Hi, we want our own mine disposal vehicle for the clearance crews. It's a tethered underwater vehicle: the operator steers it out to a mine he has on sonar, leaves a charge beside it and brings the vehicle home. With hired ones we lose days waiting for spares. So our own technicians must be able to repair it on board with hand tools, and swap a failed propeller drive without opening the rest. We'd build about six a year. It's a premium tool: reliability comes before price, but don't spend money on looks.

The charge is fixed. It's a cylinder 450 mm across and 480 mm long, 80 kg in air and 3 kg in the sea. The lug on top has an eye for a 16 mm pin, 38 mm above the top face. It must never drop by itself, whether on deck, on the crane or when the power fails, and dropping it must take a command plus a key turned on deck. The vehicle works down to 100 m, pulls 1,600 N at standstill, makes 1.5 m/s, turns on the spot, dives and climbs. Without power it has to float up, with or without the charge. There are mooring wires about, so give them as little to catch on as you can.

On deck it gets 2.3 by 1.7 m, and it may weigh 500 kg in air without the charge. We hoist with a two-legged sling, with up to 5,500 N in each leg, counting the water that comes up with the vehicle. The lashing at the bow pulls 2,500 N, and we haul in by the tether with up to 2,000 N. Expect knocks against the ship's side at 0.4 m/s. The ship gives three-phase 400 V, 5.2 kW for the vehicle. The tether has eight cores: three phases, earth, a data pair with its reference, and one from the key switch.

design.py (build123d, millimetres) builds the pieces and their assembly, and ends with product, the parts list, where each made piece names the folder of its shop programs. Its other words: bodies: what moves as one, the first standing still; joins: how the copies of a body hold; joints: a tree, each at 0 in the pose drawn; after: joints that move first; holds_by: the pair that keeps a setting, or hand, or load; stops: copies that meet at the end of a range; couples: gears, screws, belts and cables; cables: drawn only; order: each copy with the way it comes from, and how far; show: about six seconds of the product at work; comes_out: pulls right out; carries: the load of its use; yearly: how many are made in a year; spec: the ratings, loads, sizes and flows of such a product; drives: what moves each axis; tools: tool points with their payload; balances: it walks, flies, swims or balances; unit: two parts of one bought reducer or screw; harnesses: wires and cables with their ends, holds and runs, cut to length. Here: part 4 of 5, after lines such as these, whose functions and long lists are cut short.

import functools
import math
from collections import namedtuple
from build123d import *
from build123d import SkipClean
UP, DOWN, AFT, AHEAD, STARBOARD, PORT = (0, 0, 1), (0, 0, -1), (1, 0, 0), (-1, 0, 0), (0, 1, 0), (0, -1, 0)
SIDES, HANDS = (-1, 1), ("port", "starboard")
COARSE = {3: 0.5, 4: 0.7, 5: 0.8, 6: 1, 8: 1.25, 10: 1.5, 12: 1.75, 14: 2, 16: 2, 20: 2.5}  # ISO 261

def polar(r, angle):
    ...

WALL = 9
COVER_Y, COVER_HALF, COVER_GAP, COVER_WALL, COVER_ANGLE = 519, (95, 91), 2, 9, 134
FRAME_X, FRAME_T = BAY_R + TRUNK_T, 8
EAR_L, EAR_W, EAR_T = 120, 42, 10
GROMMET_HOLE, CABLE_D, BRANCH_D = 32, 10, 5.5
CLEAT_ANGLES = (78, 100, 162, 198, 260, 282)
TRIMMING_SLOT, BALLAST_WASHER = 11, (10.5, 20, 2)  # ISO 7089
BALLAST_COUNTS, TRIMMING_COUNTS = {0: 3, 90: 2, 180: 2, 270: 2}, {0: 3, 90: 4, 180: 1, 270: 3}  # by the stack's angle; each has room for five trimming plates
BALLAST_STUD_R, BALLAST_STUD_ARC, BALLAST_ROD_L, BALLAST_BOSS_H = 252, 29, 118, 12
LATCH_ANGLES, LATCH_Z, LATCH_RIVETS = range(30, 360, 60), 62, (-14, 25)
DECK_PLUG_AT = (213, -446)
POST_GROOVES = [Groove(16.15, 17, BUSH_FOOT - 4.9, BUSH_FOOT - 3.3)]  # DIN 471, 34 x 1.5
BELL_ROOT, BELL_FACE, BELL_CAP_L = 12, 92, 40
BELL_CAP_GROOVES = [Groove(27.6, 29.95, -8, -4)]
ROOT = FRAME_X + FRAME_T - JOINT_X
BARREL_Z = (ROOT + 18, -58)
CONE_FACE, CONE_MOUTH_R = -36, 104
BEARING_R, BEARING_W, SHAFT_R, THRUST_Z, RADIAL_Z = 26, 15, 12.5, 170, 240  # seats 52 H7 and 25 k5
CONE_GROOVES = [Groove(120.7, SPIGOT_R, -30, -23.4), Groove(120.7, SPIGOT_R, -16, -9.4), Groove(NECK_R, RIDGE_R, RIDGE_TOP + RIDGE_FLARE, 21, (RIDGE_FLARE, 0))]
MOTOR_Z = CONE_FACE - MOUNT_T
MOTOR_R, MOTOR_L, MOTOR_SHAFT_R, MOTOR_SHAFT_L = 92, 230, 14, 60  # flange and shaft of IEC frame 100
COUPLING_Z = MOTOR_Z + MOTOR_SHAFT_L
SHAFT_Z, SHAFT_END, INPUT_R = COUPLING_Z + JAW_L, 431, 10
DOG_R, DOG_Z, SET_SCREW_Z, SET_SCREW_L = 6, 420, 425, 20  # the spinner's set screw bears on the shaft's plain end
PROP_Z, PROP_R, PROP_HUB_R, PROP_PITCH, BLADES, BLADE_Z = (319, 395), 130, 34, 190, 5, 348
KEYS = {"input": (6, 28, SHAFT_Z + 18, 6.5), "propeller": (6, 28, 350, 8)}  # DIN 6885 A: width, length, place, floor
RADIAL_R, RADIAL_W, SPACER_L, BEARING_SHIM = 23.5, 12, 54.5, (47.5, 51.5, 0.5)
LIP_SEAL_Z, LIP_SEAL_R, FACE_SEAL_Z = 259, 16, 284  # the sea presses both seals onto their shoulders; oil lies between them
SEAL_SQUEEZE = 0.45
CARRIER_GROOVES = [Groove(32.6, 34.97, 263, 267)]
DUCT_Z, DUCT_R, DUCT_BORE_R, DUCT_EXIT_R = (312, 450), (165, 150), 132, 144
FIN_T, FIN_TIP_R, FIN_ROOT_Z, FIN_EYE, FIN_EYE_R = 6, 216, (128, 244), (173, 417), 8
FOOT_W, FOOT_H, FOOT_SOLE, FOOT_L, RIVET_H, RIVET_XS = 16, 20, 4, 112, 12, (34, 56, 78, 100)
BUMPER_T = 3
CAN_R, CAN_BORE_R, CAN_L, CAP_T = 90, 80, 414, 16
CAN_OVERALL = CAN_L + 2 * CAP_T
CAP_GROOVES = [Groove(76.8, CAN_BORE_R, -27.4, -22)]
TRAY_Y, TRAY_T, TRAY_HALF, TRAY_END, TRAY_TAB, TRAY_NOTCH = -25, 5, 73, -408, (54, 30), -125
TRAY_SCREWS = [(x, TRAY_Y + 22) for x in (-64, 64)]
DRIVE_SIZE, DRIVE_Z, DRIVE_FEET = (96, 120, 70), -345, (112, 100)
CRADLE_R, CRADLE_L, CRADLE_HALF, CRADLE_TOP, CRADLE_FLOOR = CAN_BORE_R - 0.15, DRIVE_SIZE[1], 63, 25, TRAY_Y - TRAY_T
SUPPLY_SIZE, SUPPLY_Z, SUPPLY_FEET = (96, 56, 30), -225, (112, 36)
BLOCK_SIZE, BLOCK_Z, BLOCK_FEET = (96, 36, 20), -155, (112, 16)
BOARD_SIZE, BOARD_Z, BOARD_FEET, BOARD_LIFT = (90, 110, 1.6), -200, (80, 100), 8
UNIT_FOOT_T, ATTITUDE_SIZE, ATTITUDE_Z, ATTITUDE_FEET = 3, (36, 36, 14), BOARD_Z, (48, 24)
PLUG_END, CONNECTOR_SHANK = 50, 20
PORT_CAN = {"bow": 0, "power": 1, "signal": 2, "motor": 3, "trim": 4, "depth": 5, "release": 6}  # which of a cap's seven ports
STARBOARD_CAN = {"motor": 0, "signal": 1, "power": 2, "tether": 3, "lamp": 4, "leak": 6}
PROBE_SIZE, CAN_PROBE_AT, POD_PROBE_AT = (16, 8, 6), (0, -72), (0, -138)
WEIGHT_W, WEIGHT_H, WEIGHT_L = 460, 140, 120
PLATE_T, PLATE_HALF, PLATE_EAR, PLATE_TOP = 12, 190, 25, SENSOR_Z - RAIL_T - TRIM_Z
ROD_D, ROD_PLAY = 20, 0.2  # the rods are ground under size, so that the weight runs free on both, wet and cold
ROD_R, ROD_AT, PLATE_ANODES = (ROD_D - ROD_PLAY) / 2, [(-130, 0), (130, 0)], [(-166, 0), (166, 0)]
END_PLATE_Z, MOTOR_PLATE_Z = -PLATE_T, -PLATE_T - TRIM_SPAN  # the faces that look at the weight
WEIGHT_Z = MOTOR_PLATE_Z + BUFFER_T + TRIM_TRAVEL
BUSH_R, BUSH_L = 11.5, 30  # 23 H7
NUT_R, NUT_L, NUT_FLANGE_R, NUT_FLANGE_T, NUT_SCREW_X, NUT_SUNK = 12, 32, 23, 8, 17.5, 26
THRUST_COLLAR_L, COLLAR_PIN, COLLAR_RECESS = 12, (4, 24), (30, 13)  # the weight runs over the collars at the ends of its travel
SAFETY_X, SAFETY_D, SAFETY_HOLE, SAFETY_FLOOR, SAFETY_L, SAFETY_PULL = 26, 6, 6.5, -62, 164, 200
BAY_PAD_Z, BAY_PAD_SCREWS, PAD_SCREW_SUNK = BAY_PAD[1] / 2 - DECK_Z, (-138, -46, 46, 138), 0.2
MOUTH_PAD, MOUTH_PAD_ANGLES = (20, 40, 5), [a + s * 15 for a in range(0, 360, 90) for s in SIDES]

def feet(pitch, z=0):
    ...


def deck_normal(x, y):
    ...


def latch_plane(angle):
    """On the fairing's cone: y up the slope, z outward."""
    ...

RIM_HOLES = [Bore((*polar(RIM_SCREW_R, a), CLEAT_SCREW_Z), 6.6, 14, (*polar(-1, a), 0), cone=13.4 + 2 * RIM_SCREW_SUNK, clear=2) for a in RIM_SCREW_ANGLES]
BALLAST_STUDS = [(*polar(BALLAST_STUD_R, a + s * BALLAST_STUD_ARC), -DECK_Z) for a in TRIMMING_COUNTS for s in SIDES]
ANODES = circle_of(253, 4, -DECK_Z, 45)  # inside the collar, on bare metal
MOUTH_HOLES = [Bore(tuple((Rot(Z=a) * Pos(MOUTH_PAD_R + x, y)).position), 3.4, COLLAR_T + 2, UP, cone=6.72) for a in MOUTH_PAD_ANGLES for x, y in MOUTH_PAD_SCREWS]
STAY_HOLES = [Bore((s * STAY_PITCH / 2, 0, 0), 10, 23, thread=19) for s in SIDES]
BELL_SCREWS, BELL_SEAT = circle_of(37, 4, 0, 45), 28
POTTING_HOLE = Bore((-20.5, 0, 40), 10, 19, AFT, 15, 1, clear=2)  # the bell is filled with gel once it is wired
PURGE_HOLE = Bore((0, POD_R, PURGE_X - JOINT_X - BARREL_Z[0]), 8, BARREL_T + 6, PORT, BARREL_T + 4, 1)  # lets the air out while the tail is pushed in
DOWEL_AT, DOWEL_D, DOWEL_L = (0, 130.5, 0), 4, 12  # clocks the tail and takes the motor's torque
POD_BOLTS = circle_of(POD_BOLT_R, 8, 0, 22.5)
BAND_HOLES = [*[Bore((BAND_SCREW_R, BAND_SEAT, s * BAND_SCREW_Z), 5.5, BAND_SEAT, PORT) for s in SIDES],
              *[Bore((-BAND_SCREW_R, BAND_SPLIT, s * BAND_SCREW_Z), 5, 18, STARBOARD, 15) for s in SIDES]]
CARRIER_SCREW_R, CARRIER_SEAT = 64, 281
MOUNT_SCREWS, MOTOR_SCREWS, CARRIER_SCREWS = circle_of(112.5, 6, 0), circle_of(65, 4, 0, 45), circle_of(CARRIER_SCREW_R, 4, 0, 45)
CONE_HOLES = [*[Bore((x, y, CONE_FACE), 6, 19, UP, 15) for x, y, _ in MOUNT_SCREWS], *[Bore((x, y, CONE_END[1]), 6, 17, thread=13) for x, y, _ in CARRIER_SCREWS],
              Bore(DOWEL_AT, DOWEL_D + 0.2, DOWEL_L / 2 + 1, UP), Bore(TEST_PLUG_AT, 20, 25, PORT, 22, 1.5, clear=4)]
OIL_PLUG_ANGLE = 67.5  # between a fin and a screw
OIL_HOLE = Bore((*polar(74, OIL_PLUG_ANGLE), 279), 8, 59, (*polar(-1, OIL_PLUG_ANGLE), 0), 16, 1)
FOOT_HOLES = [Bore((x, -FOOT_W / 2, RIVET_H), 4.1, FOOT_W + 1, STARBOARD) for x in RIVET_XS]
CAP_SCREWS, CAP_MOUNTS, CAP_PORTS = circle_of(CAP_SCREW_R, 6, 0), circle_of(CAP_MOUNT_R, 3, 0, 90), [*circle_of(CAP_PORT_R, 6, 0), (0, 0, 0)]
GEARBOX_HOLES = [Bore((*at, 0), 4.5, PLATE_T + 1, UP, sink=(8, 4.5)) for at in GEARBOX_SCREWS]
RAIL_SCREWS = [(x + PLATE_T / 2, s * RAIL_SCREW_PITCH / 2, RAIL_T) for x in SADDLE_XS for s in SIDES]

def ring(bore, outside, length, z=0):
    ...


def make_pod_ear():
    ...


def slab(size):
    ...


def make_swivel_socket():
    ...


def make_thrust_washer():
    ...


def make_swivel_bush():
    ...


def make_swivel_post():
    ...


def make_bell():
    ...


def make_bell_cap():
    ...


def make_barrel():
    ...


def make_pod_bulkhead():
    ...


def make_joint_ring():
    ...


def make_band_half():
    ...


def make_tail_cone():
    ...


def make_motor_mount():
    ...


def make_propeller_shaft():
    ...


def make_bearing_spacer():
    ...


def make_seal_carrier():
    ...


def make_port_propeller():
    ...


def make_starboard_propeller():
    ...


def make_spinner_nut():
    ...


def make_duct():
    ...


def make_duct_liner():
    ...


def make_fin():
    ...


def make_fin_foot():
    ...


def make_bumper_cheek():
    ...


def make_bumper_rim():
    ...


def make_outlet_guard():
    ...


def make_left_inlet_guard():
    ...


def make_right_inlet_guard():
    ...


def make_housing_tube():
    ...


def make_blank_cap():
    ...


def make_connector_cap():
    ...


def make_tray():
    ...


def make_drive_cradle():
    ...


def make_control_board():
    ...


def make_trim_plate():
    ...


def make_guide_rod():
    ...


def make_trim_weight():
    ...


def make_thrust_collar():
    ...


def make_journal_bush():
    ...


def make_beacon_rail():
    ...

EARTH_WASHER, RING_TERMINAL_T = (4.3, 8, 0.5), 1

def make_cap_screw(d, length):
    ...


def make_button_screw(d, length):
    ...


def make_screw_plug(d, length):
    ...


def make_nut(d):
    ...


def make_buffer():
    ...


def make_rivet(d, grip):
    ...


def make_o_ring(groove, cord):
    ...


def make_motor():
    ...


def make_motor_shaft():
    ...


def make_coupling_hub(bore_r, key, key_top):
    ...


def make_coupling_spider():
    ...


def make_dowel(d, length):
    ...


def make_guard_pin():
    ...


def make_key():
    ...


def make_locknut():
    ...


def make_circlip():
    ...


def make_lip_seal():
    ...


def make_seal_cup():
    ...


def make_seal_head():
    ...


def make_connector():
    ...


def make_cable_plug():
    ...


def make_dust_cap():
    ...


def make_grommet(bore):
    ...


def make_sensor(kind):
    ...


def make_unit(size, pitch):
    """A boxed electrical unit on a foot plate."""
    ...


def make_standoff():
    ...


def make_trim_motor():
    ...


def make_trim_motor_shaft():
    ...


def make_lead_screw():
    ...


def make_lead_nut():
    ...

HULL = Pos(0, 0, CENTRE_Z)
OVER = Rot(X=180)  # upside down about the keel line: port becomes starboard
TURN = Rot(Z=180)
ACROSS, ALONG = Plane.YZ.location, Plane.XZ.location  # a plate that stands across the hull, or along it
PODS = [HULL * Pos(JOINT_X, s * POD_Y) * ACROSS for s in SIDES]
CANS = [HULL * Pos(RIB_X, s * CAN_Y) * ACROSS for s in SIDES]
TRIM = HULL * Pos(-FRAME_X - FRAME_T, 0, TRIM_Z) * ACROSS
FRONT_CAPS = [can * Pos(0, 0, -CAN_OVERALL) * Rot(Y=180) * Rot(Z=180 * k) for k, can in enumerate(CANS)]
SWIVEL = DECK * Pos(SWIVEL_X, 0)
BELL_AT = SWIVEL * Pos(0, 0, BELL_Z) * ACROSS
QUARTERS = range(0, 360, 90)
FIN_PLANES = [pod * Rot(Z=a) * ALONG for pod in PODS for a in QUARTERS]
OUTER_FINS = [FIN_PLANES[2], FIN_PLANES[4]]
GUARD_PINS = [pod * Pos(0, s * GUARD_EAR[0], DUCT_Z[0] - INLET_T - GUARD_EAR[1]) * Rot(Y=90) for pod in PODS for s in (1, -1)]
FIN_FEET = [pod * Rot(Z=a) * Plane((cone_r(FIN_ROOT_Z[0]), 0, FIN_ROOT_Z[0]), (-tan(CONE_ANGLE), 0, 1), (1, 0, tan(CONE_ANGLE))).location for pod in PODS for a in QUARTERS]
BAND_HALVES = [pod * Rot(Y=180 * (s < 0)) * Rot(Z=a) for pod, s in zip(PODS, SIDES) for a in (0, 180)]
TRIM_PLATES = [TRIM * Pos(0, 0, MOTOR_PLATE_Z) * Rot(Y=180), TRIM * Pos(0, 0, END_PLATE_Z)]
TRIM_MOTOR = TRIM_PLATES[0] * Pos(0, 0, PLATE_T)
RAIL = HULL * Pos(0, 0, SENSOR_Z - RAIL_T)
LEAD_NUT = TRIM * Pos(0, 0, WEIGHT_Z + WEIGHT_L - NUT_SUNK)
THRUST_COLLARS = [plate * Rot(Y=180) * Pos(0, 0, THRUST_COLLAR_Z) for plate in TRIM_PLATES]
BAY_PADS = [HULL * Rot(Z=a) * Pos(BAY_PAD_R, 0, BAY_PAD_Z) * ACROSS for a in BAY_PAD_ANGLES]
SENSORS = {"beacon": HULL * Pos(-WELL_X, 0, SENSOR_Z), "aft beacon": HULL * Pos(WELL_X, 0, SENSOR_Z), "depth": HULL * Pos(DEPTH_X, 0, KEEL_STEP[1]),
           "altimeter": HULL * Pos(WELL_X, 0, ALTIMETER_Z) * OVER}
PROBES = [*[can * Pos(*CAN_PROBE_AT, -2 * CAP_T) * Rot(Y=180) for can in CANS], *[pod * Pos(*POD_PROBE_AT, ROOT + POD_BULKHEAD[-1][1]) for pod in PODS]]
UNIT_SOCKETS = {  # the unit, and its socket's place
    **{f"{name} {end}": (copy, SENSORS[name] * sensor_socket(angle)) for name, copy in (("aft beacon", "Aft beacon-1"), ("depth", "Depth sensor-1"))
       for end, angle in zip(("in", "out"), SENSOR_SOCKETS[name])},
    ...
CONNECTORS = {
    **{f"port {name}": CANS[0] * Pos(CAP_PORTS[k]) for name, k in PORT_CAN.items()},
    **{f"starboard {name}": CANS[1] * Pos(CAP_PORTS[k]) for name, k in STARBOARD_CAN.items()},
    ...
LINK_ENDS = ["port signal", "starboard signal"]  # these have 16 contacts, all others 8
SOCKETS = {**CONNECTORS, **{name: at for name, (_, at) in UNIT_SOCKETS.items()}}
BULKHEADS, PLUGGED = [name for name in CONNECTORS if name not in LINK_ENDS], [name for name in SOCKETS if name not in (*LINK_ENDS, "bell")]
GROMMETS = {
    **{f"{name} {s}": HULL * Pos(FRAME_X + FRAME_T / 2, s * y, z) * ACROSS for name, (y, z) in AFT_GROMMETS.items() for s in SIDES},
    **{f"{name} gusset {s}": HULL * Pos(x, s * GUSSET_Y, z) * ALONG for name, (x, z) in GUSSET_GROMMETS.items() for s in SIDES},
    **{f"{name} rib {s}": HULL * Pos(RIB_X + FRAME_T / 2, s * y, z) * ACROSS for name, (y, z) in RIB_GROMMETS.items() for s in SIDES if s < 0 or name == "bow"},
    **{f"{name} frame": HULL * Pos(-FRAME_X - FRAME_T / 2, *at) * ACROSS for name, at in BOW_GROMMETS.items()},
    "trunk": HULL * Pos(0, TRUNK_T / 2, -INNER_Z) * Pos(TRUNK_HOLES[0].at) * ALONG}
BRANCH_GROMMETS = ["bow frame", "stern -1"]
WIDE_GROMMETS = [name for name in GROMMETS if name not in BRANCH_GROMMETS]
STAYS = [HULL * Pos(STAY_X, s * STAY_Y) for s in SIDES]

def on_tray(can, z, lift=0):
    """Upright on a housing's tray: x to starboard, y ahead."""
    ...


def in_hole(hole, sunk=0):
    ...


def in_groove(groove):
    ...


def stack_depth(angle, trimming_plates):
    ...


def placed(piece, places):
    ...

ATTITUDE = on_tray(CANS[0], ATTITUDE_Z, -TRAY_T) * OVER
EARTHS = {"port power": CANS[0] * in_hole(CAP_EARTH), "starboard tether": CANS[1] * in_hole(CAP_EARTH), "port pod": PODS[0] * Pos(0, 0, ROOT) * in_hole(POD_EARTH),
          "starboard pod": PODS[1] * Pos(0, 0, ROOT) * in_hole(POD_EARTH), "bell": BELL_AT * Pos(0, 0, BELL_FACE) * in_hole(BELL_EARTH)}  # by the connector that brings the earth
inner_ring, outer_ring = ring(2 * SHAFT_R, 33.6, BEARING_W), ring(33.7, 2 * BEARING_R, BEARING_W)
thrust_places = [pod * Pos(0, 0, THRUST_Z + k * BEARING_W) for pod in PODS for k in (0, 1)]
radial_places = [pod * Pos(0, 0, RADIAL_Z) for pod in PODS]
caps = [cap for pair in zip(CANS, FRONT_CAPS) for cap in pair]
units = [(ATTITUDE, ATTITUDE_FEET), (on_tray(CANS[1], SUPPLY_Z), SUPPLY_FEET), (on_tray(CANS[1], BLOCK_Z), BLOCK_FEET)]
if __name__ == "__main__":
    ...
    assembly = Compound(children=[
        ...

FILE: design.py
        SENSORS["altimeter"] * make_sensor("altimeter"),  # Altimeter-1
        SWIVEL * make_swivel_socket(),  # Swivel socket-1
        SWIVEL * make_swivel_bush(),  # Swivel bush-1
        SWIVEL * Pos(0, 0, POST_GROOVES[0].z1 - 0.05) * make_thrust_washer(),  # Thrust washer-1
        SWIVEL * make_swivel_post(),  # Swivel post-1
        SWIVEL * Pos(0, 0, POST_GROOVES[0].z0 + 0.05) * make_circlip(),  # Swivel circlip-1
        BELL_AT * make_bell(),  # Bell-1
        BELL_AT * in_hole(POTTING_HOLE, 1) * make_screw_plug(10, 8),  # Potting plug-1
        BELL_AT * Pos(0, 0, BELL_FACE) * make_bell_cap(),  # Bell cap-1
        BELL_AT * Pos(0, 0, BELL_FACE) * in_groove(BELL_CAP_GROOVES[0]) * make_o_ring(BELL_CAP_GROOVES[0], 3),  # Bell O-ring-1
        *placed(make_cap_screw(4, 35), [BELL_AT * Pos(x, y, BELL_FACE + BELL_SEAT) for x, y, _ in BELL_SCREWS]),  # Bell screw
        CONNECTORS["bell"] * make_dust_cap(),  # Dust cap-1
        *placed(make_connector(), [SOCKETS[name] for name in BULKHEADS]),  # Connector
        *placed(make_connector(), [SOCKETS[name] for name in LINK_ENDS]),  # Link connector
        *placed(make_cable_plug(), [SOCKETS[name] for name in PLUGGED]),  # Cable plug
        *placed(make_cable_plug(), [SOCKETS[name] for name in LINK_ENDS]),  # Link plug
        *placed(slab(PROBE_SIZE), PROBES),  # Leak probe
        *placed(make_screw_plug(20, 10), [CANS[1] * Pos(at) for k, at in enumerate(CAP_PORTS) if k not in STARBOARD_CAN.values()]),  # Spare port plug
        *placed(ring(*EARTH_WASHER), [at * Pos(0, 0, RING_TERMINAL_T) for at in EARTHS.values()]),  # Earth lock washer
        *placed(make_cap_screw(4, 8), [at * Pos(0, 0, RING_TERMINAL_T + EARTH_WASHER[2]) for at in EARTHS.values()]),  # Earth screw
        *placed(make_grommet(CABLE_D), [GROMMETS[name] for name in WIDE_GROMMETS]),  # Grommet
        *placed(make_grommet(BRANCH_D), [GROMMETS[name] for name in BRANCH_GROMMETS]),  # Branch grommet
        *placed(make_barrel(), [pod * Pos(0, 0, BARREL_Z[0]) for pod in PODS]),  # Barrel
        *placed(make_screw_plug(8, 8), [pod * Pos(0, 0, BARREL_Z[0]) * in_hole(PURGE_HOLE) for pod in PODS]),  # Purge plug
        *placed(make_pod_bulkhead(), [pod * Pos(0, 0, ROOT) for pod in PODS]),  # Pod bulkhead
        *placed(make_cap_screw(10, 20), [pod * Pos(x, y, ROOT - FRAME_T) * OVER for pod in PODS for x, y, _ in POD_BOLTS]),  # Pod bolt
        *placed(make_pod_ear(), [STAYS[0] * TURN, STAYS[1]]),  # Pod ear
        *placed(make_cap_screw(10, 25), [at * in_hole(h, -EAR_T) for at in STAYS for h in STAY_HOLES]),  # Stay screw
        *placed(make_joint_ring(), PODS),  # Joint ring
        *placed(make_dowel(DOWEL_D, DOWEL_L), [pod * Pos(DOWEL_AT) * Pos(0, 0, -DOWEL_L / 2) for pod in PODS]),  # Tail dowel
        *placed(make_band_half(), BAND_HALVES),  # Band half
        *placed(make_cap_screw(5, 40), [at * in_hole(h) for at in BAND_HALVES for h in BAND_HOLES[:2]]),  # Band screw
        *placed(make_tail_cone(), PODS),  # Tail cone
        *placed(make_o_ring(CONE_GROOVES[0], 5.33), [pod * in_groove(g) for pod in PODS for g in CONE_GROOVES[:2]]),  # Pod O-ring
        *placed(make_screw_plug(20, 10), [pod * in_hole(CONE_HOLES[-1], 1) for pod in PODS]),  # Test plug
        *placed(make_motor_mount(), [pod * Pos(0, 0, MOTOR_Z) for pod in PODS]),  # Motor mount
        *placed(make_cap_screw(6, 25), [pod * Pos(x, y, MOTOR_Z) * OVER for pod in PODS for x, y, _ in MOUNT_SCREWS]),  # Mount screw
        *placed(make_motor(), [pod * Pos(0, 0, MOTOR_Z) for pod in PODS]),  # Motor
        *placed(make_motor_shaft(), [pod * Pos(0, 0, MOTOR_Z) for pod in PODS]),  # Motor shaft
        *placed(make_cap_screw(8, 25), [pod * Pos(x, y, CONE_FACE) for pod in PODS for x, y, _ in MOTOR_SCREWS]),  # Motor screw
        *placed(make_coupling_hub(MOTOR_SHAFT_R, 8, 17.3), [pod * Pos(0, 0, COUPLING_Z) for pod in PODS]),  # Coupling motor hub
        *placed(make_coupling_spider(), [pod * Pos(0, 0, COUPLING_Z) for pod in PODS]),  # Coupling spider
        *placed(make_coupling_hub(INPUT_R, 6, 12.8), [pod * Pos(0, 0, SHAFT_Z) * OVER for pod in PODS]),  # Coupling shaft hub
        *placed(make_propeller_shaft(), PODS),  # Propeller shaft
        *placed(make_key(), [pod * Plane((floor, 0, z), UP, AFT).location for pod in PODS for _, _, z, floor in KEYS.values()]),  # Key
        *placed(make_locknut(), [pod * Pos(0, 0, THRUST_Z) * OVER for pod in PODS]),  # Locknut
        *placed(inner_ring, thrust_places),  # Thrust bearing inner
        *placed(outer_ring, thrust_places),  # Thrust bearing outer
        *placed(make_bearing_spacer(), [pod * Pos(0, 0, THRUST_Z + 2 * BEARING_W) for pod in PODS]),  # Bearing spacer
        *placed(ring(*BEARING_SHIM), [pod * Pos(0, 0, THRUST_Z + 2 * BEARING_W + SPACER_L) for pod in PODS]),  # Bearing shim
        *placed(ring(2 * SHAFT_R, 32, RADIAL_W), radial_places),  # Radial bearing inner
        *placed(ring(32.1, 2 * RADIAL_R, RADIAL_W), radial_places),  # Radial bearing outer
        *placed(make_seal_carrier(), PODS),  # Seal carrier
        *placed(make_o_ring(CARRIER_GROOVES[0], 3), [pod * in_groove(CARRIER_GROOVES[0]) for pod in PODS]),  # Carrier O-ring
        *placed(make_cap_screw(6, 20), [pod * Pos(x, y, CARRIER_SEAT) for pod in PODS for x, y, _ in CARRIER_SCREWS]),  # Carrier screw
        *placed(make_screw_plug(8, 8), [pod * in_hole(OIL_HOLE, 4) for pod in PODS]),  # Oil plug
        *placed(make_lip_seal(), [pod * Pos(0, 0, LIP_SEAL_Z) for pod in PODS]),  # Lip seal
        *placed(make_seal_cup(), [pod * Pos(0, 0, FACE_SEAL_Z) for pod in PODS]),  # Face seal cup
        *placed(ring(26.5, 36, 6.5, 1.5), [pod * Pos(0, 0, FACE_SEAL_Z) for pod in PODS]),  # Face seal seat
        *placed(ring(2 * (SHAFT_R - SEAL_SQUEEZE), 29, 19, 16), [pod * Pos(0, 0, FACE_SEAL_Z) for pod in PODS]),  # Face seal bellows
        *placed(make_seal_head(), [pod * Pos(0, 0, FACE_SEAL_Z + 8) for pod in PODS]),  # Face seal head
        PODS[0] * make_port_propeller(),  # Port propeller-1
        PODS[1] * make_starboard_propeller(),  # Starboard propeller-1
        *placed(make_spinner_nut(), [pod * Pos(0, 0, PROP_Z[1]) for pod in PODS]),  # Spinner nut
        *placed(make_screw_plug(6, SET_SCREW_L), [pod * Pos(0, DOG_R + SET_SCREW_L, SET_SCREW_Z) * Rot(X=-90) for pod in PODS]),  # Spinner set screw
        *placed(make_duct(), PODS),  # Duct
        *placed(make_duct_liner(), PODS),  # Duct liner
        *placed(make_fin(), [at * Pos(0, 0, -FIN_T / 2) for at in FIN_PLANES]),  # Fin
        *placed(make_fin_foot(), FIN_FEET),  # Fin foot
        *placed(make_rivet(4, FOOT_W), [at * in_hole(h) for at in FIN_FEET for h in FOOT_HOLES]),  # Fin rivet
        *placed(make_bumper_rim(), [at * Pos(0, 0, -FIN_T / 2) for at in OUTER_FINS]),  # Bumper rim
        *placed(make_bumper_cheek(), [at * Pos(0, 0, z) for at in OUTER_FINS for z in (FIN_T / 2, -FIN_T / 2 - BUMPER_T)]),  # Bumper cheek
        *placed(make_outlet_guard(), [pod * Pos(0, 0, DUCT_Z[1]) for pod in PODS]),  # Outlet guard
        *placed(make_left_inlet_guard(), [pod * Rot(Z=a + 45) for pod in PODS for a in (90, 270)]),  # Left inlet guard
        *placed(make_right_inlet_guard(), [pod * Rot(Z=a - 45) for pod in PODS for a in (90, 270)]),  # Right inlet guard
        *placed(make_guard_pin(), GUARD_PINS),  # Guard pin
        *placed(make_housing_tube(), [can * Pos(0, 0, -CAP_T - CAN_L) for can in CANS]),  # Housing tube
        *placed(make_connector_cap(), CANS),  # Connector cap
        *placed(make_blank_cap(), FRONT_CAPS),  # Blank cap
        *placed(make_o_ring(CAP_GROOVES[0], 4), [cap * in_groove(CAP_GROOVES[0]) for cap in caps]),  # Housing O-ring
        *placed(make_cap_screw(4, 25), [cap * Pos(at) for cap in caps for at in CAP_SCREWS]),  # Cap screw
        *placed(make_cap_screw(6, 16), [can * Pos(x, y, FRAME_T) for can in CANS for x, y, _ in CAP_MOUNTS]),  # Housing screw
        *placed(make_tray(), CANS),  # Tray
        *placed(make_cap_screw(4, 12), [can * Pos(*at, -2 * CAP_T - TRAY_T) * OVER for can in CANS for at in TRAY_SCREWS]),  # Tray screw
        *placed(make_drive_cradle(), [can * Pos(0, 0, DRIVE_Z - CRADLE_L / 2) for can in CANS]),  # Drive cradle
        *placed(make_cap_screw(4, 16), [on_tray(can, DRIVE_Z, UNIT_FOOT_T) * Pos(at) for can in CANS for at in feet(DRIVE_FEET)]),  # Drive screw
        *placed(make_unit(DRIVE_SIZE, DRIVE_FEET), [on_tray(can, DRIVE_Z) for can in CANS]),  # Motor drive
        on_tray(CANS[1], SUPPLY_Z) * make_unit(SUPPLY_SIZE, SUPPLY_FEET),  # Power supply-1
        on_tray(CANS[1], BLOCK_Z) * make_unit(BLOCK_SIZE, BLOCK_FEET),  # Distribution block-1
        *placed(make_cap_screw(4, 8), [place * Pos(*at, UNIT_FOOT_T) for place, pitch in units for at in feet(pitch)]),  # Unit screw
        on_tray(CANS[0], BOARD_Z, BOARD_LIFT) * make_control_board(),  # Control board-1
        *placed(make_standoff(), [on_tray(CANS[0], BOARD_Z) * Pos(at) for at in feet(BOARD_FEET)]),  # Standoff
        *placed(make_button_screw(3, 6), [on_tray(CANS[0], BOARD_Z, BOARD_LIFT + BOARD_SIZE[2]) * Pos(at) for at in feet(BOARD_FEET)]),  # Board screw
        ATTITUDE * make_unit(ATTITUDE_SIZE, ATTITUDE_FEET),  # Attitude sensor-1
        *placed(make_trim_plate(), TRIM_PLATES),  # Trim plate
        *placed(make_guide_rod(), [TRIM * Pos(*at, MOTOR_PLATE_Z) for at in ROD_AT]),  # Guide rod
        *placed(make_nut(10), [plate * Pos(*at, PLATE_T) for plate in TRIM_PLATES for at in ROD_AT]),  # Rod nut
        TRIM * Pos(0, 0, WEIGHT_Z) * make_trim_weight(),  # Trim weight-1
        *placed(ring(ROD_D + 0.1, 2 * BUSH_R + 0.05, BUSH_L), [TRIM * Pos(*at, WEIGHT_Z + z) for z in (0, WEIGHT_L - BUSH_L) for at in ROD_AT]),  # Slide bush
        LEAD_NUT * make_lead_nut(),  # Lead nut-1
        *placed(make_cap_screw(5, 16), [LEAD_NUT * Pos(s * NUT_SCREW_X, 0, NUT_FLANGE_T) for s in SIDES]),  # Lead nut screw
        TRIM_PLATES[0] * make_lead_screw(),  # Lead screw-1
        *placed(make_journal_bush(), TRIM_PLATES),  # Journal bush
        *placed(make_thrust_collar(), THRUST_COLLARS),  # Thrust collar
        *placed(make_dowel(*COLLAR_PIN), [at * Pos(0, COLLAR_PIN[1] / 2, THRUST_COLLAR_L / 2) * ALONG for at in THRUST_COLLARS]),  # Collar pin
        TRIM_MOTOR * make_trim_motor(),  # Trim motor-1
        TRIM_MOTOR * make_trim_motor_shaft(),  # Trim motor shaft-1
        *placed(make_cap_screw(4, 16), [TRIM_PLATES[0] * in_hole(h, h.sink[1]) for h in GEARBOX_HOLES]),  # Trim motor screw
        *placed(make_buffer(), [at * Pos(0, 36) for at in TRIM_PLATES]),  # Buffer
        RAIL * make_beacon_rail(),  # Beacon rail-1
        *placed(make_cap_screw(5, 16), [RAIL * Pos(at) for at in RAIL_SCREWS]),  # Rail screw
    ])


# ---- Names of copies
def copies(name, count, group=0):
    """The copies of a piece in one of several like groups."""
    return [f"{name}-{group * count + k + 1}" for k in range(count)]


def connector(name):
    """The copy that carries this socket."""
    if name in UNIT_SOCKETS:
        return UNIT_SOCKETS[name][0]
    return f"Link connector-{LINK_ENDS.index(name) + 1}" if name in LINK_ENDS else f"Connector-{BULKHEADS.index(name) + 1}"


def plug(name):
    return f"Link plug-{LINK_ENDS.index(name) + 1}" if name in LINK_ENDS else f"Cable plug-{PLUGGED.index(name) + 1}"


def earth_set(name):
    return [f"Earth {piece}-{list(EARTHS).index(name) + 1}" for piece in ("screw", "lock washer")]


def grommet(name):
    return f"Grommet-{WIDE_GROMMETS.index(name) + 1}" if name in WIDE_GROMMETS else f"Branch grommet-{BRANCH_GROMMETS.index(name) + 1}"


def point(place, x=0, y=0, z=0):
    return [round(v, 2) for v in (place * Pos(x, y, z)).position]


def way(place, x=0, y=0, z=0):
    return [round(v, 4) for v in (place * Pos(x, y, z)).position - place.position]


def put(names, side=None, travel=60):
    step = {"put": [names] if isinstance(names, str) else names}
    return {**step, "from": list(side), "travel": travel} if side else step


def put_by(name, *moves):
    """moves: from its place outward."""
    return {"put": [name], "path": [list(move) for move in moves]}


def group(name, steps, side, travel):
    return [{"group": name, "steps": steps}, put(f"@{name}", side, travel)]


def thread(male, d, pitch, start, end, x=0, y=0):
    return {"male": male, "d": d, "pitch": pitch, "from": [x, y, start], "to": [x, y, end]}


PROPELLERS = ("Port propeller-1", "Starboard propeller-1")
SLING = ["Bridle rope-1", "Port serving-1", "Starboard serving-1"]


def inlet_guards(k):
    """A pod's four, each with the side it is pulled off to."""
    return [pair for hand in ("Left", "Right") for pair in zip(copies(f"{hand} inlet guard", 2, k), (UP, DOWN))]


# ---- Order of assembly
def earth_steps(name, travel):
    screw, washer = earth_set(name)
    return group(f"{name} earth", [put(screw), put(washer, way(EARTHS[name], z=-1), 10)], way(EARTHS[name], z=1), travel)


def frame_steps():
    steps = [put("Lower shell-1"), put("Belly collar-1", DOWN, 130), put(copies("Horn", 2, 1), DOWN, 200), put(copies("Ballast boss", len(BALLAST_STUDS)), UP, 300), put("Trunk-1", UP, 300),
             put(["Bow frame-1", "Aft frame-1"], UP, 500), put(copies("Side rib", 2), UP, 500), put("Keel rib-1", UP, 500),
             put(copies("Lug anchor", 2), UP, 100), put([*copies("Gusset", 2), *copies("Stay post", 2), "Front saddle-1", "Rear saddle-1"], UP, 500)]
    steps += [put(f"Rim cleat-{k + 1}", UP, 300) for k in range(len(CLEAT_ANGLES))]
    steps += [put(copies("Shoulder rib", 2), UP, 400), put(copies("Shoulder frame", 2), UP, 400), put("Trunk flange-1", UP)]
    stacks = [a for a, n in BALLAST_COUNTS.items() for _ in range(n)]
    steps += [put_by(name, (*polar(-130, a), 0), (0, 0, -130)) for name, a in zip(copies("Ballast plate", len(stacks)), stacks)]
    steps += [put(copies("Ballast stud", len(BALLAST_STUDS)), DOWN, 140)]
    steps += [*[put_by(name, (-x / 2, -y / 2, -5), (0, 0, -130)) for name, (x, y, _) in zip(copies("Anode", 4), ANODES)], put(copies("Anode screw", 4), DOWN, 130)]
    for k, at in enumerate(BAY_PADS):
        steps += [put(f"Bay pad-{k + 1}", way(at, z=-1), 40), put(copies("Bay pad screw", len(BAY_PAD_SCREWS), k), way(at, z=-1), 20)]
    stacks = [a for a, n in TRIMMING_COUNTS.items() for _ in range(n)]
    steps += [put_by(name, (*polar(-130, a), 0), (0, 0, -130)) for name, a in zip(copies("Trimming plate", len(stacks)), stacks)]
    stud_ends = [BALLAST_ROD_L - BALLAST_BOSS_H - WALL - stack_depth(a, n) for a, n in TRIMMING_COUNTS.items() for _ in SIDES]
    for piece, lower in (("washer", 0), ("nut", BALLAST_WASHER[2])):
        steps += [put_by(f"Ballast {piece}-{k + 1}", (0, 0, lower - end - 1), (-x / 4, -y / 4, 0), (0, 0, -40)) for k, ((x, y, _), end) in enumerate(zip(BALLAST_STUDS, stud_ends))]
    steps += [put_by(f"Mouth pad-{k + 1}", (*polar(-60, a), 0), (0, 0, -40)) for k, a in enumerate(MOUTH_PAD_ANGLES)]
    steps += [put(copies("Mouth screw", len(MOUTH_HOLES)), DOWN, 30)]
    return steps + [put_by(f"Mouth {piece}-{k + 1}", (0, 0, 10), Vector(h.at) / -4, (0, 0, -40)) for piece in ("washer", "nut") for k, h in enumerate(MOUTH_HOLES)]

def pod_steps(k):
    n, hand, pod = k + 1, HANDS[k], PODS[k]
    fins, fin_feet = copies("Fin", 4, k), copies("Fin foot", 4, k)
    outward = [way(pod, *polar(1, a)) for a in QUARTERS]
    barrel = [put(f"Barrel-{n}"), put(f"Pod bulkhead-{n}", AHEAD), put(f"Joint ring-{n}", AFT), put(f"Pod ear-{n}", (0, -SIDES[k], 0)),
              put([connector(f"{hand} pod"), connector(f"{hand} probe")], AHEAD), put(f"Purge plug-{n}", UP, 20),
              *earth_steps(f"{hand} pod", 620), put_by(f"Leak probe-{n + 2}", (10, 0, 40), (600, 0, 0)), put(f"Tail dowel-{n}", AFT, 20),
              put(f"Anode-{n + 4}", AHEAD), put(f"Anode screw-{n + 4}", AHEAD)]
    tail = [put(f"Tail cone-{n}")]
    for q in range(4):
        foot = FIN_FEET[4 * k + q]
        tail += [put(fin_feet[q], outward[q]), put(fins[q], outward[q]), put(copies("Fin rivet", len(RIVET_XS), 4 * k + q), way(foot, y=-1), 25)]
        tail += group(f"{hand} duct", [put(f"Duct-{n}"), put(f"Duct liner-{n}", AHEAD, 90)], outward[2], 340) if q == 0 else []
    shaft = [put(f"Propeller shaft-{n}"), *[put([f"Thrust bearing {part}-{2 * k + j}" for part in ("inner", "outer")], AHEAD, 200) for j in (2, 1)],
             put(f"Locknut-{n}", AHEAD, 160), put(f"Bearing spacer-{n}", AFT, 240), put([f"Radial bearing inner-{n}", f"Radial bearing outer-{n}"], AFT, 200),
             put(f"Key-{2 * k + 1}", STARBOARD, 30)]
    carrier = [put(f"Seal carrier-{n}"), put(f"Lip seal-{n}", AFT, 70), put(f"Carrier O-ring-{n}", AHEAD, 20)]
    motor = [put([f"Motor-{n}", f"Motor shaft-{n}"]), put(f"Motor mount-{n}", AFT, 80), put(copies("Motor screw", 4, k), AFT),
             put([f"Coupling {part}-{n}" for part in ("motor hub", "spider", "shaft hub")], AFT)]
    tail += [*group(f"{hand} shaft", shaft, AFT, 440), put(f"Bearing shim-{n}", AFT, 220), *group(f"{hand} seals", carrier, AFT, 220), put(copies("Carrier screw", 4, k), AFT, 200),
             put([f"Face seal {part}-{n}" for part in ("cup", "seat", "head", "bellows")], AFT, 180), put(f"Oil plug-{n}", way(pod, *polar(1, OIL_PLUG_ANGLE)), 20),
             put(f"Key-{2 * k + 2}", STARBOARD, 20), put(PROPELLERS[k], AFT, 150), put(f"Spinner nut-{n}", AFT, 80), put(f"Spinner set screw-{n}", UP, 30),
             *group(f"{hand} motor", motor, AHEAD, 140),
             put(copies("Mount screw", 6, k), AHEAD), *[put(f"Pod O-ring-{2 * k + j}", AHEAD, 340) for j in (2, 1)], put(f"Test plug-{n}", UP, 30)]
    lower, upper = copies("Bumper cheek", 2, k)[::1 if k == 0 else -1]
    tail += [put(f"Bumper rim-{n}", UP, 20), put(lower, DOWN, 20), put(upper, UP, 20)]
    return [*group(f"{hand} barrel", barrel, AFT, 700), put(copies("Pod bolt", 8, k), AHEAD, 30), put(copies("Stay screw", 2, k), UP), *group(f"{hand} tail", tail, AFT, 400),
            put(f"Band half-{2 * k + 1}", UP, 200), put(f"Band half-{2 * k + 2}", DOWN, 200),
            put(copies("Band screw", 2, 2 * k), UP, 90), put(copies("Band screw", 2, 2 * k + 1), DOWN, 90)]


def closing_steps(k):
    """Tube and front cap go over what is built on a housing's aft cap."""
    return [put(f"Housing tube-{k + 1}", AHEAD, CAN_OVERALL), put(copies("Cap screw", 6, 2 * k), AFT, 40),
            *group(f"front cap {k + 1}", [put(f"Blank cap-{k + 1}"), put(f"Housing O-ring-{2 * k + 2}", AFT, 20)], AHEAD, 40), put(copies("Cap screw", 6, 2 * k + 1), AHEAD, 40)]


def can_steps(k):
    n, hand = k + 1, HANDS[k]
    steps = [put(f"Connector cap-{n}"), put(f"Housing O-ring-{2 * k + 1}", AHEAD, 20), put([connector(f"{hand} {name}") for name in (PORT_CAN, STARBOARD_CAN)[k]], AFT),
             put(f"Leak probe-{n}", AHEAD, 20), put(f"Tray-{n}", AHEAD), put(copies("Tray screw", 2, k), AHEAD, 20), *earth_steps(("port power", "starboard tether")[k], 20),
             put(f"Drive cradle-{n}", DOWN, 80), put(f"Motor drive-{n}", UP, 80), put(copies("Drive screw", 4, k), UP, 80)]
    if k == 0:
        steps += [put(copies("Standoff", 4), UP), put("Control board-1", UP), put(copies("Board screw", 4), UP), put("Attitude sensor-1", DOWN), put(copies("Unit screw", 4), DOWN)]
    else:
        steps += [put("Spare port plug-1", AFT), put(["Power supply-1", "Distribution block-1"], UP), put(copies("Unit screw", 12)[4:], UP)]
    return [*group(f"{hand} housing", steps + closing_steps(k), AHEAD, 800), put(copies("Housing screw", 3, k), AFT, 30),
            put(f"Cover seat-{n}", UP, 300), put(copies("Seat screw", 4, k), AHEAD, 26), put(f"Anode-{k + 7}", AHEAD), put(f"Anode screw-{k + 7}", AHEAD)]


def trim_steps():
    weight = [put("Trim weight-1"), put(copies("Slide bush", 2), AHEAD, 35), put(copies("Slide bush", 2, 1), AFT, 35),
              put(["Lead screw-1", "Lead nut-1"], AFT, 270), put(copies("Lead nut screw", 2), AFT, 30), put(copies("Guide rod", 2), AFT, 290),
              put("Thrust collar-1", AHEAD, 30), put("Thrust collar-2", AFT, 30), put(copies("Collar pin", 2), UP, 30)]
    motor = [put("Trim plate-1"), put(["Journal bush-1", "Buffer-1"], AFT, 20), put(["Trim motor-1", "Trim motor shaft-1"], AHEAD, 30), put(copies("Trim motor screw", 4), AFT, 20),
             put(copies("Anode", 2, 4), AHEAD), put(copies("Anode screw", 2, 4), AHEAD), put("Nose foam-1", AHEAD)]
    steps = [*weight, *group("trim drive", motor, AHEAD, 40), *group("trim end", [put("Trim plate-2"), put(["Journal bush-2", "Buffer-2"], AHEAD, 20)], AFT, 40),
             put(copies("Rod nut", 2), AHEAD, 30), put(copies("Rod nut", 2, 1), AFT, 30)]
    raft = [put("Beacon rail-1"), put("Rail foam-1", DOWN), put(["Brow foam-1", *copies("Wing foam", 2)], UP), put("Beacon-1", UP)]
    return [{"group": "trim unit", "steps": steps}, put_by("@trim unit", (-2, 0, 30), (-24, 0, 0), (0, 0, 400)), put(copies("Saddle screw", 4), UP, 260),
            *[put_by(name, (0, 0, 180), (-40, 0, 0), (0, 0, 200)) for name in copies("Saddle screw", 4, 1)],
            {"group": "beacon rail", "steps": raft}, put_by("@beacon rail", (0, 0, 100), (-30, 0, 0), (0, 0, 300)), put(copies("Rail screw", 2), UP, 30),
            *[put_by(name, (0, 0, 20), (0, 112, 0), (-20, 0, 0), (0, 0, 200)) for name in copies("Rail screw", 2, 1)]]


def hanger_steps():
    actuator = [put(["Release actuator-1", "Release rod-1"]), put("Release pin-1", AHEAD, 20)]
    steps = [put("Hanger-1"), put("Release bush-1", AHEAD, 30), put("Release bush-2", AFT, 90), *group("release", actuator, AFT, 130), put(copies("Actuator screw", 4), AFT, 20)]
    return [*group("hanger", steps, DOWN, 240), put(copies("Hanger screw", 4), UP), put(["Bay foam-1", "Quarter foam-1"], DOWN, 240), put("Crown foam-1", UP, 120)]


def deck_steps():
    swivel = [put("Swivel post-1"), put("Bell-1", AFT, 30), put(connector("post"), DOWN, 30),
              *group("bell cap", [put("Bell cap-1"), put("Bell O-ring-1", AHEAD, 20), put(connector("bell"), AFT, 30), *earth_steps("bell", 45)], AFT, 30),
              put(copies("Bell screw", 4), AFT), put("Potting plug-1", PORT, 20), put("Dust cap-1", AFT, 30)]
    shell = [put("Upper shell-1"), put([*copies("Lifting lug", 2), *copies("Deck boss", 3), *copies("Marker guard", 2), *copies("Horn", 2), "Swivel socket-1"], UP),
             put(["Red marker-1", "Green marker-1"], DOWN, 30), put(copies("Horn pad", 2), UP, 40), *hanger_steps(), put("Deck plug-1", deck_normal(*DECK_PLUG_AT), 20),
             put(copies("Dome", 2), UP, 110), put(copies("Screw sleeve", 14)[8:], UP, 80), put(copies("Dome screw", 6), UP, 80), put("Swivel bush-1", DOWN),
             *group("swivel", swivel, UP, 80), put("Thrust washer-1", DOWN, 45), put("Swivel circlip-1", DOWN, 40), put(plug("post"), DOWN, 20)]
    steps = [put("Deck shim-1", UP), *group("upper shell", shell, UP, 300), put_by(plug("release"), (0, -20, 0), (0, 0, -560)),
             *group("coaming", [put("Coaming-1"), put(copies("Catch", 6), UP)], UP, 120),
             put(copies("Deck washer", 12), UP), put(copies("Deck screw", 12), UP), put(copies("Lug screw", 2), UP, 150)]
    steps += [put(f"Rim screw-{k + 1}", -Vector(h.along), 30) for k, h in enumerate(RIM_HOLES)]
    steps += [put("Fork pad-1", UP), *group("fork", [put("Bow fork-1"), put("Fork cheek-1", PORT), put("Fork cheek-2", STARBOARD), put("Fork pin-1", PORT, 160)], UP, 60),
              put([*copies("Tie-down eye", 2), "Bow eye-1"], UP)]
    for k, s in enumerate(SIDES):
        out = (*polar(1, s * COVER_ANGLE), 0)
        steps += [put_by(f"Bow cover-{k + 1}", Vector(out) * 12, (-260, 0, 0)), put(f"Cover pad-{k + 1}", out),
                  put(copies("Screw sleeve", 4, k), AHEAD, 260), put(copies("Cover screw", 4, k), AHEAD, 260), put(f"Side fender-{k + 1}", (0, s, 0))]
    fairing = [put("Fairing-1"), put(copies("Scallop", 2), UP, 130), put(copies("Line stud", 3), UP), put(copies("Stud screw", 6), UP), put(copies("Stud nut", 6), DOWN, 20)]
    steps += [put("Bow fender-1", AHEAD), *group("fairing", fairing, UP, 160)]
    for k, angle in enumerate(LATCH_ANGLES):
        steps += [put(f"Latch-{k + 1}", (*polar(1, angle), 0), 25), put(copies("Latch rivet", 2, k), latch_plane(angle).z_dir, 20)]
    return [*steps, put("Safety pin-1", UP, SAFETY_PULL), put(SLING, UP, 150), put(copies("Lifting pin", 2), AHEAD, 90), put(copies("Lifting pin washer", 2), AFT, 30), put(copies("Lifting pin nut", 2), AFT, 25)]


def order():
    strips = [*copies("Side foam", 4), *copies("Cheek foam", 4)]  # upper and lower by turns
    steps = [*frame_steps(), *pod_steps(0), *pod_steps(1), put([*strips[1::2], "Bilge foam-1"], UP, 450),
             *[put_by(name, (0, 0, 70), (0, 40 * s, 0), (0, 0, 400)) for name, s in zip(copies("Trunk foam", 2), SIDES)], put(copies("Rim foam", 2), UP, 450),
             *can_steps(0), *can_steps(1), *[put([f"Bow foam {hand}-{n}" for hand in ("left", "right")], UP, 450) for n in (2, 1)], *trim_steps(),
             put(["Aft beacon-1", "Depth sensor-1"], UP), {**put_by("Altimeter-1", (0, 0, -9.6), (0, -60, 0), (0, 0, 420)), "lead": COARSE[5], "at": point(SENSORS["altimeter"])},
             *[put_by(name, (0, -90 * s, 0), (0, 0, 450)) for name, s in zip(copies("Corner foam", 2), SIDES)], put(copies("Filler foam", 2), UP, 450),
             put(["Wedge foam left-1", "Wedge foam right-1"], UP, 450), put(strips[::2], UP, 250)]
    steps += [put(grommet(name), way(at, z=1), 15) for name, at in GROMMETS.items()]
    for k, hand in enumerate(HANDS):
        lamp = [put(f"Lamp arm-{k + 1}"), put(f"Side lamp-{k + 1}", UP, 20)]
        steps += [{"group": f"{hand} lamp", "steps": lamp}, put_by(f"@{hand} lamp", (-10, 0, 0), (0, 0, 120)), put(copies("Lamp arm screw", 2, k), AFT, 25)]
    steps += [put_by(plug("altimeter"), way(SOCKETS["altimeter"], z=20), (-90, 0, 0), (0, 0, 400)), put_by(plug("trim"), way(SOCKETS["trim"], z=75), (0, 0, 320))]
    steps += [put_by(plug(name), way(SOCKETS[name], z=20), (0, 0, 320)) for name in sorted(SOCKETS, key=lambda name: point(SOCKETS[name])[2])
              if name not in ("post", "bell", "release", "altimeter", "trim")]
    steps += deck_steps()
    for k in range(len(PODS)):
        steps += [put(f"Outlet guard-{k + 1}", AFT), *[put(name, side, GUARD_PULL) for name, side in inlet_guards(k)]]
        steps += [put_by(name, (0, GUARD_PIN_PULL, 0), (-30, 0, 150 * s)) for name, s in zip(copies("Guard pin", 2, k), (1, -1))]
    return steps


def joins():
    """Welds are TIG; cleats, saddles, lug anchors and stay posts are tacked at a trial fit of what they meet. The bell is silver brazed by torch.
    Fin feet are welded in a jig that the dowel hole clocks, before the cone is bored; a mandrel in that bore then centres the duct for its welds.
    Screws are set with thread-locker, which also keeps the sea out of the threads. The release pin is set on its rod with its cross hole upright."""
    welds = [(name, "Lower shell-1") for name in ("Belly collar-1", "Trunk-1", "Bow frame-1", "Aft frame-1", "Keel rib-1", "Front saddle-1", "Rear saddle-1",
                                                  *copies("Side rib", 2), *copies("Horn", 2, 1), *copies("Rim cleat", 6), *copies("Stay post", 2))]
    welds += [("Trunk-1", name) for name in ("Trunk flange-1", *copies("Side rib", 2))]
    welds += [("Keel rib-1", "Aft frame-1"), ("Gusset-1", "Aft frame-1"), ("Gusset-2", "Aft frame-1")]
    welds += [(cheek, other) for cheek in copies("Fork cheek", 2) for other in ("Bow fork-1", "Fork pin-1")]
    welds += [(name, "Upper shell-1") for name in (*copies("Lifting lug", 2), *copies("Deck boss", 3), *copies("Marker guard", 2), *copies("Horn", 2), "Swivel socket-1")]
    welds += [(name, "Coaming-1") for name in copies("Catch", 6)]
    welds += [(name, "Lower shell-1") for name in copies("Ballast boss", len(BALLAST_STUDS))]
    glued = [("Red marker-1", "Marker guard-1"), ("Green marker-1", "Marker guard-2"), ("Fork pad-1", "Upper shell-1")]
    pressed = [("Swivel bush-1", "Swivel socket-1"), *[(name, "Trim weight-1") for name in copies("Slide bush", 4)]]
    pressed += [(name, "Hanger-1") for name in copies("Release bush", 2)]
    glued += [(name, "Bow frame-1") for name in (*copies("Bow foam left", 2), *copies("Bow foam right", 2), *copies("Side foam", 4),
                                                 *copies("Cheek foam", 4), *copies("Rim foam", 2), *copies("Trunk foam", 2))]
    glued += [*[(name, "Aft frame-1") for name in copies("Corner foam", 2)], *[(name, "Rail foam-1") for name in copies("Wing foam", 2)]]
    glued += [("Wedge foam left-1", "Keel rib-1"), ("Wedge foam right-1", "Keel rib-1"), ("Bilge foam-1", "Rear saddle-1"), ("Rail foam-1", "Beacon rail-1"),
              ("Brow foam-1", "Beacon rail-1"), ("Nose foam-1", "Trim plate-1"), ("Bay foam-1", "Upper shell-1"), ("Quarter foam-1", "Upper shell-1"), ("Crown foam-1", "Upper shell-1")]
    clamped = []
    for k, n in enumerate((1, 2)):
        welds += [(f"Lug anchor-{n}", f"Side rib-{n}"), (f"Shoulder frame-{n}", "Lower shell-1"),
                  *[(f"Shoulder rib-{n}", other) for other in ("Lower shell-1", "Bow frame-1", f"Shoulder frame-{n}")],
                  (f"Scallop-{n}", "Fairing-1"), (f"Duct liner-{n}", f"Duct-{n}"), (f"Barrel-{n}", f"Pod bulkhead-{n}"), (f"Barrel-{n}", f"Joint ring-{n}"), (f"Pod ear-{n}", f"Barrel-{n}"),
                  *[(name, f"Tail cone-{n}") for name in copies("Fin foot", 4, k)], *[(name, f"Duct-{n}") for name in copies("Fin", 4, k)]]
        glued += [(f"Filler foam-{n}", f"Side rib-{n}"), (f"Leak probe-{n}", f"Connector cap-{n}"), (f"Leak probe-{n + 2}", f"Pod bulkhead-{n}")]
        glued += [(f"Horn pad-{n}", f"Horn-{n}"), (f"Cover pad-{n}", f"Bow cover-{n}"), (f"Buffer-{n}", f"Trim plate-{n}"),
                  *[(cheek, other) for cheek in copies("Bumper cheek", 2, k) for other in (f"Bumper rim-{n}", ("Fin-3", "Fin-5")[k])]]
        pressed += [(f"Lip seal-{n}", f"Seal carrier-{n}"), (f"Face seal cup-{n}", f"Seal carrier-{n}"),
                    (f"Coupling motor hub-{n}", f"Motor shaft-{n}"),  # a transition fit, held by the key and the hub's own set screw
                    *[(name, f"Propeller shaft-{n}") for name in (f"Face seal bellows-{n}", f"Radial bearing inner-{n}", *copies("Thrust bearing inner", 2, k))],
                    (f"Journal bush-{n}", f"Trim plate-{n}"), (f"Collar pin-{n}", f"Thrust collar-{n}"), (f"Collar pin-{n}", "Lead screw-1"), (f"Tail dowel-{n}", f"Joint ring-{n}")]
        clamped += [(half, other) for half in copies("Band half", 2, k) for other in (f"Joint ring-{n}", f"Tail cone-{n}")]
    snapped = [("Swivel circlip-1", "Swivel post-1"), *[(name, f"{half} shell-1") for name in ("Bow fender-1", *copies("Side fender", 2)) for half in ("Upper", "Lower")]]
    kinds = {"weld": welds, "glue": glued, "press": pressed, "clamp": clamped, "solder": [("Bell-1", "Swivel post-1")], "snap": snapped,
             "tie": [(serving, SLING[0]) for serving in SLING[1:]]}
    return [[*pair, kind] for kind, pairs in kinds.items() for pair in pairs]


# ---- Wiring
# 3 x 400 V, 10 A: from the ship's deck cabinet, which holds the 13 A breaker, the earth-fault relay and the stop button's contactor,
#   by the tether to the bell, through the swivel to the distribution block in the starboard housing, and by the power link to the port housing.
#   Each case that holds mains (bell, two housings, two pods) has an earth screw of its own; the hull is bolted to them on bare faces.
# 24 V, 4.2 A: from the power supply by the signal link to the control board, fused there at 3.15 A; its return is earthed at one board screw.   5 V, 0.5 A: made on the board.
# Command line: a screened RS-485 pair with a reference core of its own, from the tether by the signal link to an isolated, clamped transceiver.
# Propeller motors, 5 A each, with their thermistors: one inverter each, by the motor jumpers. The board commands both over a bus that serves
#   nothing else, and holds their torque-off inputs high; it drops them when the command line falls silent or a leak probe is wet.
# Leak probes: one at the bottom of each housing and each pod, on a port and a starboard input, each clamped and filtered. They share no cable or plug with a motor:
#   each pod has a connector for its probe, reached to starboard by the leak cable, and to port by a moulded branch of the depth cable.
# Trim motor, 1.8 A, with its encoder and limit switches: a 3.6 A bridge and four inputs, by the trim cable.
# Release actuator, 0.6 A, with its end switches: a second bridge and two inputs, by the release cable. Without power the pin stays where it is.
#   That bridge reaches the motor only through a relay, whose coil hangs on the tether's permit core and a key switch in the deck cabinet (24 V, 8 mA).
# Depth sensor, altimeter and beacons: a sensor bus and 24 V behind a 0.5 A resettable fuse, by the depth and bow cables.   Attitude sensor: 5 V and I2C, in the port housing.
# Side lamps, 0.1 A each, lit while there is power: behind a 0.3 A resettable fuse; to port by a moulded branch of the bow cable, to starboard by the signal link and the lamp cable.
def phases(names, amps):
    """Cores by pin: (net, size, colour, amps)."""
    colours = ("brown", "black", "grey")
    return {**{k + 1: (net, "1.5 mm2", colours[k], amps) for k, net in enumerate(names)}, 4: ("PE", "1.5 mm2", "green-yellow", 0)}


def signals(names, first=1, amps=0.3, size="AWG24"):
    colours = {"VIN": "red", "+5V": "orange", "GND": "black", "ENABLE": "violet", "SDA": "blue", "SCL": "yellow", "LIM_BOW": "green", "LIM_AFT": "grey",
               "TRIM_1": "brown", "TRIM_2": "yellow", "AUX": "red", "LAMPS": "orange", "LINE_REF": "grey", "PIN_1": "brown", "PIN_2": "yellow", "PIN_IN": "green",
               "PIN_OUT": "grey", "LEAK_PORT": "green", "LEAK_STBD": "green", "PERMIT": "pink"}
    carrying = ("VIN", "+5V", "GND", "TRIM_1", "TRIM_2", "PIN_1", "PIN_2")
    return {first + k: (net, size, colours.get(net, "white" if net.endswith("A") else "blue"), amps if net in carrying else 0.3 if net in ("AUX", "LAMPS") else 0.05)
            for k, net in enumerate(names.split())}


def pick(cores, *pins):
    return {pin: cores[pin] for pin in pins}


MAINS, FEED, SUPPLY_FEED = phases(("L1", "L2", "L3"), 10), phases(("L1", "L2", "L3"), 5), phases(("L1", "L2"), 0.3)
TETHER_CORES = {**MAINS, **signals("LINE_A LINE_B LINE_REF PERMIT", 5)}
MOTOR_CORES = {**phases("UVW", 5), **signals("PTC_A PTC_B", 5)}
LEAK_CORES = [signals(f"{net} GND", 7, 0.05) for net in ("LEAK_PORT", "LEAK_STBD")]
LINK_CORES, LINE_CORES = signals("VIN GND LAMPS GND BUS_A BUS_B ENABLE GND LEAK_STBD GND", amps=3, size="AWG22"), signals("LINE_A LINE_B LINE_REF PERMIT", 13)
CONTROL_CORES, SENSOR_CORES, LAMP_CORES = signals("BUS_A BUS_B ENABLE GND"), signals("AUX GND SENSE_A SENSE_B"), signals("LAMPS GND", 5)
TRIM_CORES = {**signals("TRIM_1 TRIM_2", amps=1.8), **signals("AUX GND ENC_A ENC_B LIM_BOW LIM_AFT", 3, size="AWG26")}
RELEASE_CORES = signals("PIN_1 PIN_2 GND PIN_IN PIN_OUT", amps=0.6)


def terminal(on, by, place, at, out, row=(1, 0, 0), pitch=5):
    return {"on": on, "by": by, "at": point(place, *at), "out": way(place, *out), "row": way(place, *row), "pitch": pitch}


def tails(name, pins, by="lead"):
    """The dry side of a bulkhead connector."""
    at = CONNECTORS[name] * Pos(0, 0, -CONNECTOR_SHANK)
    return {"on": connector(name), "by": by, "at": point(at), "out": way(at, z=-1), "pins": {str(pin): point(at, *polar(4.5 if pin <= 8 else 7, 45 * pin)) for pin in pins}}


def wet_plug(name):
    at, (contacts, amps) = SOCKETS[name], (16, 5) if name in LINK_ENDS else (8, 15)
    return {"on": connector(name), "drawn": plug(name), "by": f"M17 {contacts}", "at": point(at, z=PLUG_END), "out": way(at, z=1), "amps": amps, "mm2": 1.5,
            "keyed": "each has its own key position"}


def probe(k, x=0):
    """Each of its two pairs of pads reaches both electrodes."""
    return terminal(f"Leak probe-{k + 1}", "solder", PROBES[k], (x, 0, PROBE_SIZE[2]), (0, 0, 1), pitch=3)


def on_board(ref):
    return {"board": "Control board-1", "ref": ref, "keyed": "series or pin count, and a label with its socket's number"}


def pins_of(end, cores):
    return list(end.get("pins", range(1, len(cores) + 1)))


def loom(name, after, start, end, cores, *run, holds=None):
    """Single wires from one end to another: mains in a sleeve, the others twisted."""
    wires = [[net, f"a.{a}", f"b.{b}", f"{size} {colour} PTFE 600 V", amps] for a, b, (net, size, colour, amps) in zip(pins_of(start, cores), pins_of(end, cores), cores.values())]
    return {"name": name, "after": after, "ends": {"a": start, "b": end}, "holds": holds or {}, "runs": [{"via": ["a", *run, "b"], "cover": "sleeve" if "1.5 mm2" in wires[0][3] else "twisted"}], "wires": wires}


def earthed(name, harness, length, out=UP):
    """Adds a wire from the earth contact of this connector to the screw in its case."""
    start = next(key for key, end in harness["ends"].items() if end["on"] == connector(name))
    harness["ends"]["case"] = {"on": earth_set(name)[0], "by": "ring M4", "at": point(EARTHS[name]), "out": out, "row": way(EARTHS[name], z=1)}
    harness["runs"].append([start, length, "case"])
    harness["wires"].append(["PE", f"{start}.4", "case.1", "1.5 mm2 green-yellow PTFE 600 V", 0])
    return harness


def jacketed(end, cores, d=CABLE_D):
    kind = "1.5 screened" if any("1.5 mm2" in core for core in cores.values()) else "0.5" if d == CABLE_D else "0.25"
    return {"kind": f"{len(cores)}x{kind} PUR robot cable, twisted pairs", "d": d, "from": "a", "to": end,
            "cores": [[net, str(pin), str(pin), colour, amps] for pin, (net, _, colour, amps) in cores.items()]}


def wet_cable(name, start, end, cores, *run, holds=None, d=CABLE_D):
    """A polyurethane cable through the flooded hull, between two wet-mate plugs. The split grommets grip it."""
    grips = {key: {"by": grommet(key), "at": point(GROMMETS[key]), "along": way(GROMMETS[key], z=1)} for key in run if isinstance(key, str) and key in GROMMETS}
    return {"name": name, "after": "Deck shim-1", "ends": {"a": wet_plug(start), "b": wet_plug(end)}, "holds": {**grips, **(holds or {})},
            "runs": [["a", *[point(HULL, *step) if isinstance(step, tuple) else step for step in run], "b"]], "cables": [jacketed("b", cores, d)]}


def taped(on, place, at, along=(0, 0, 1)):
    return {"by": "tape", "on": on, "at": point(place, *at), "along": way(place, *along)}
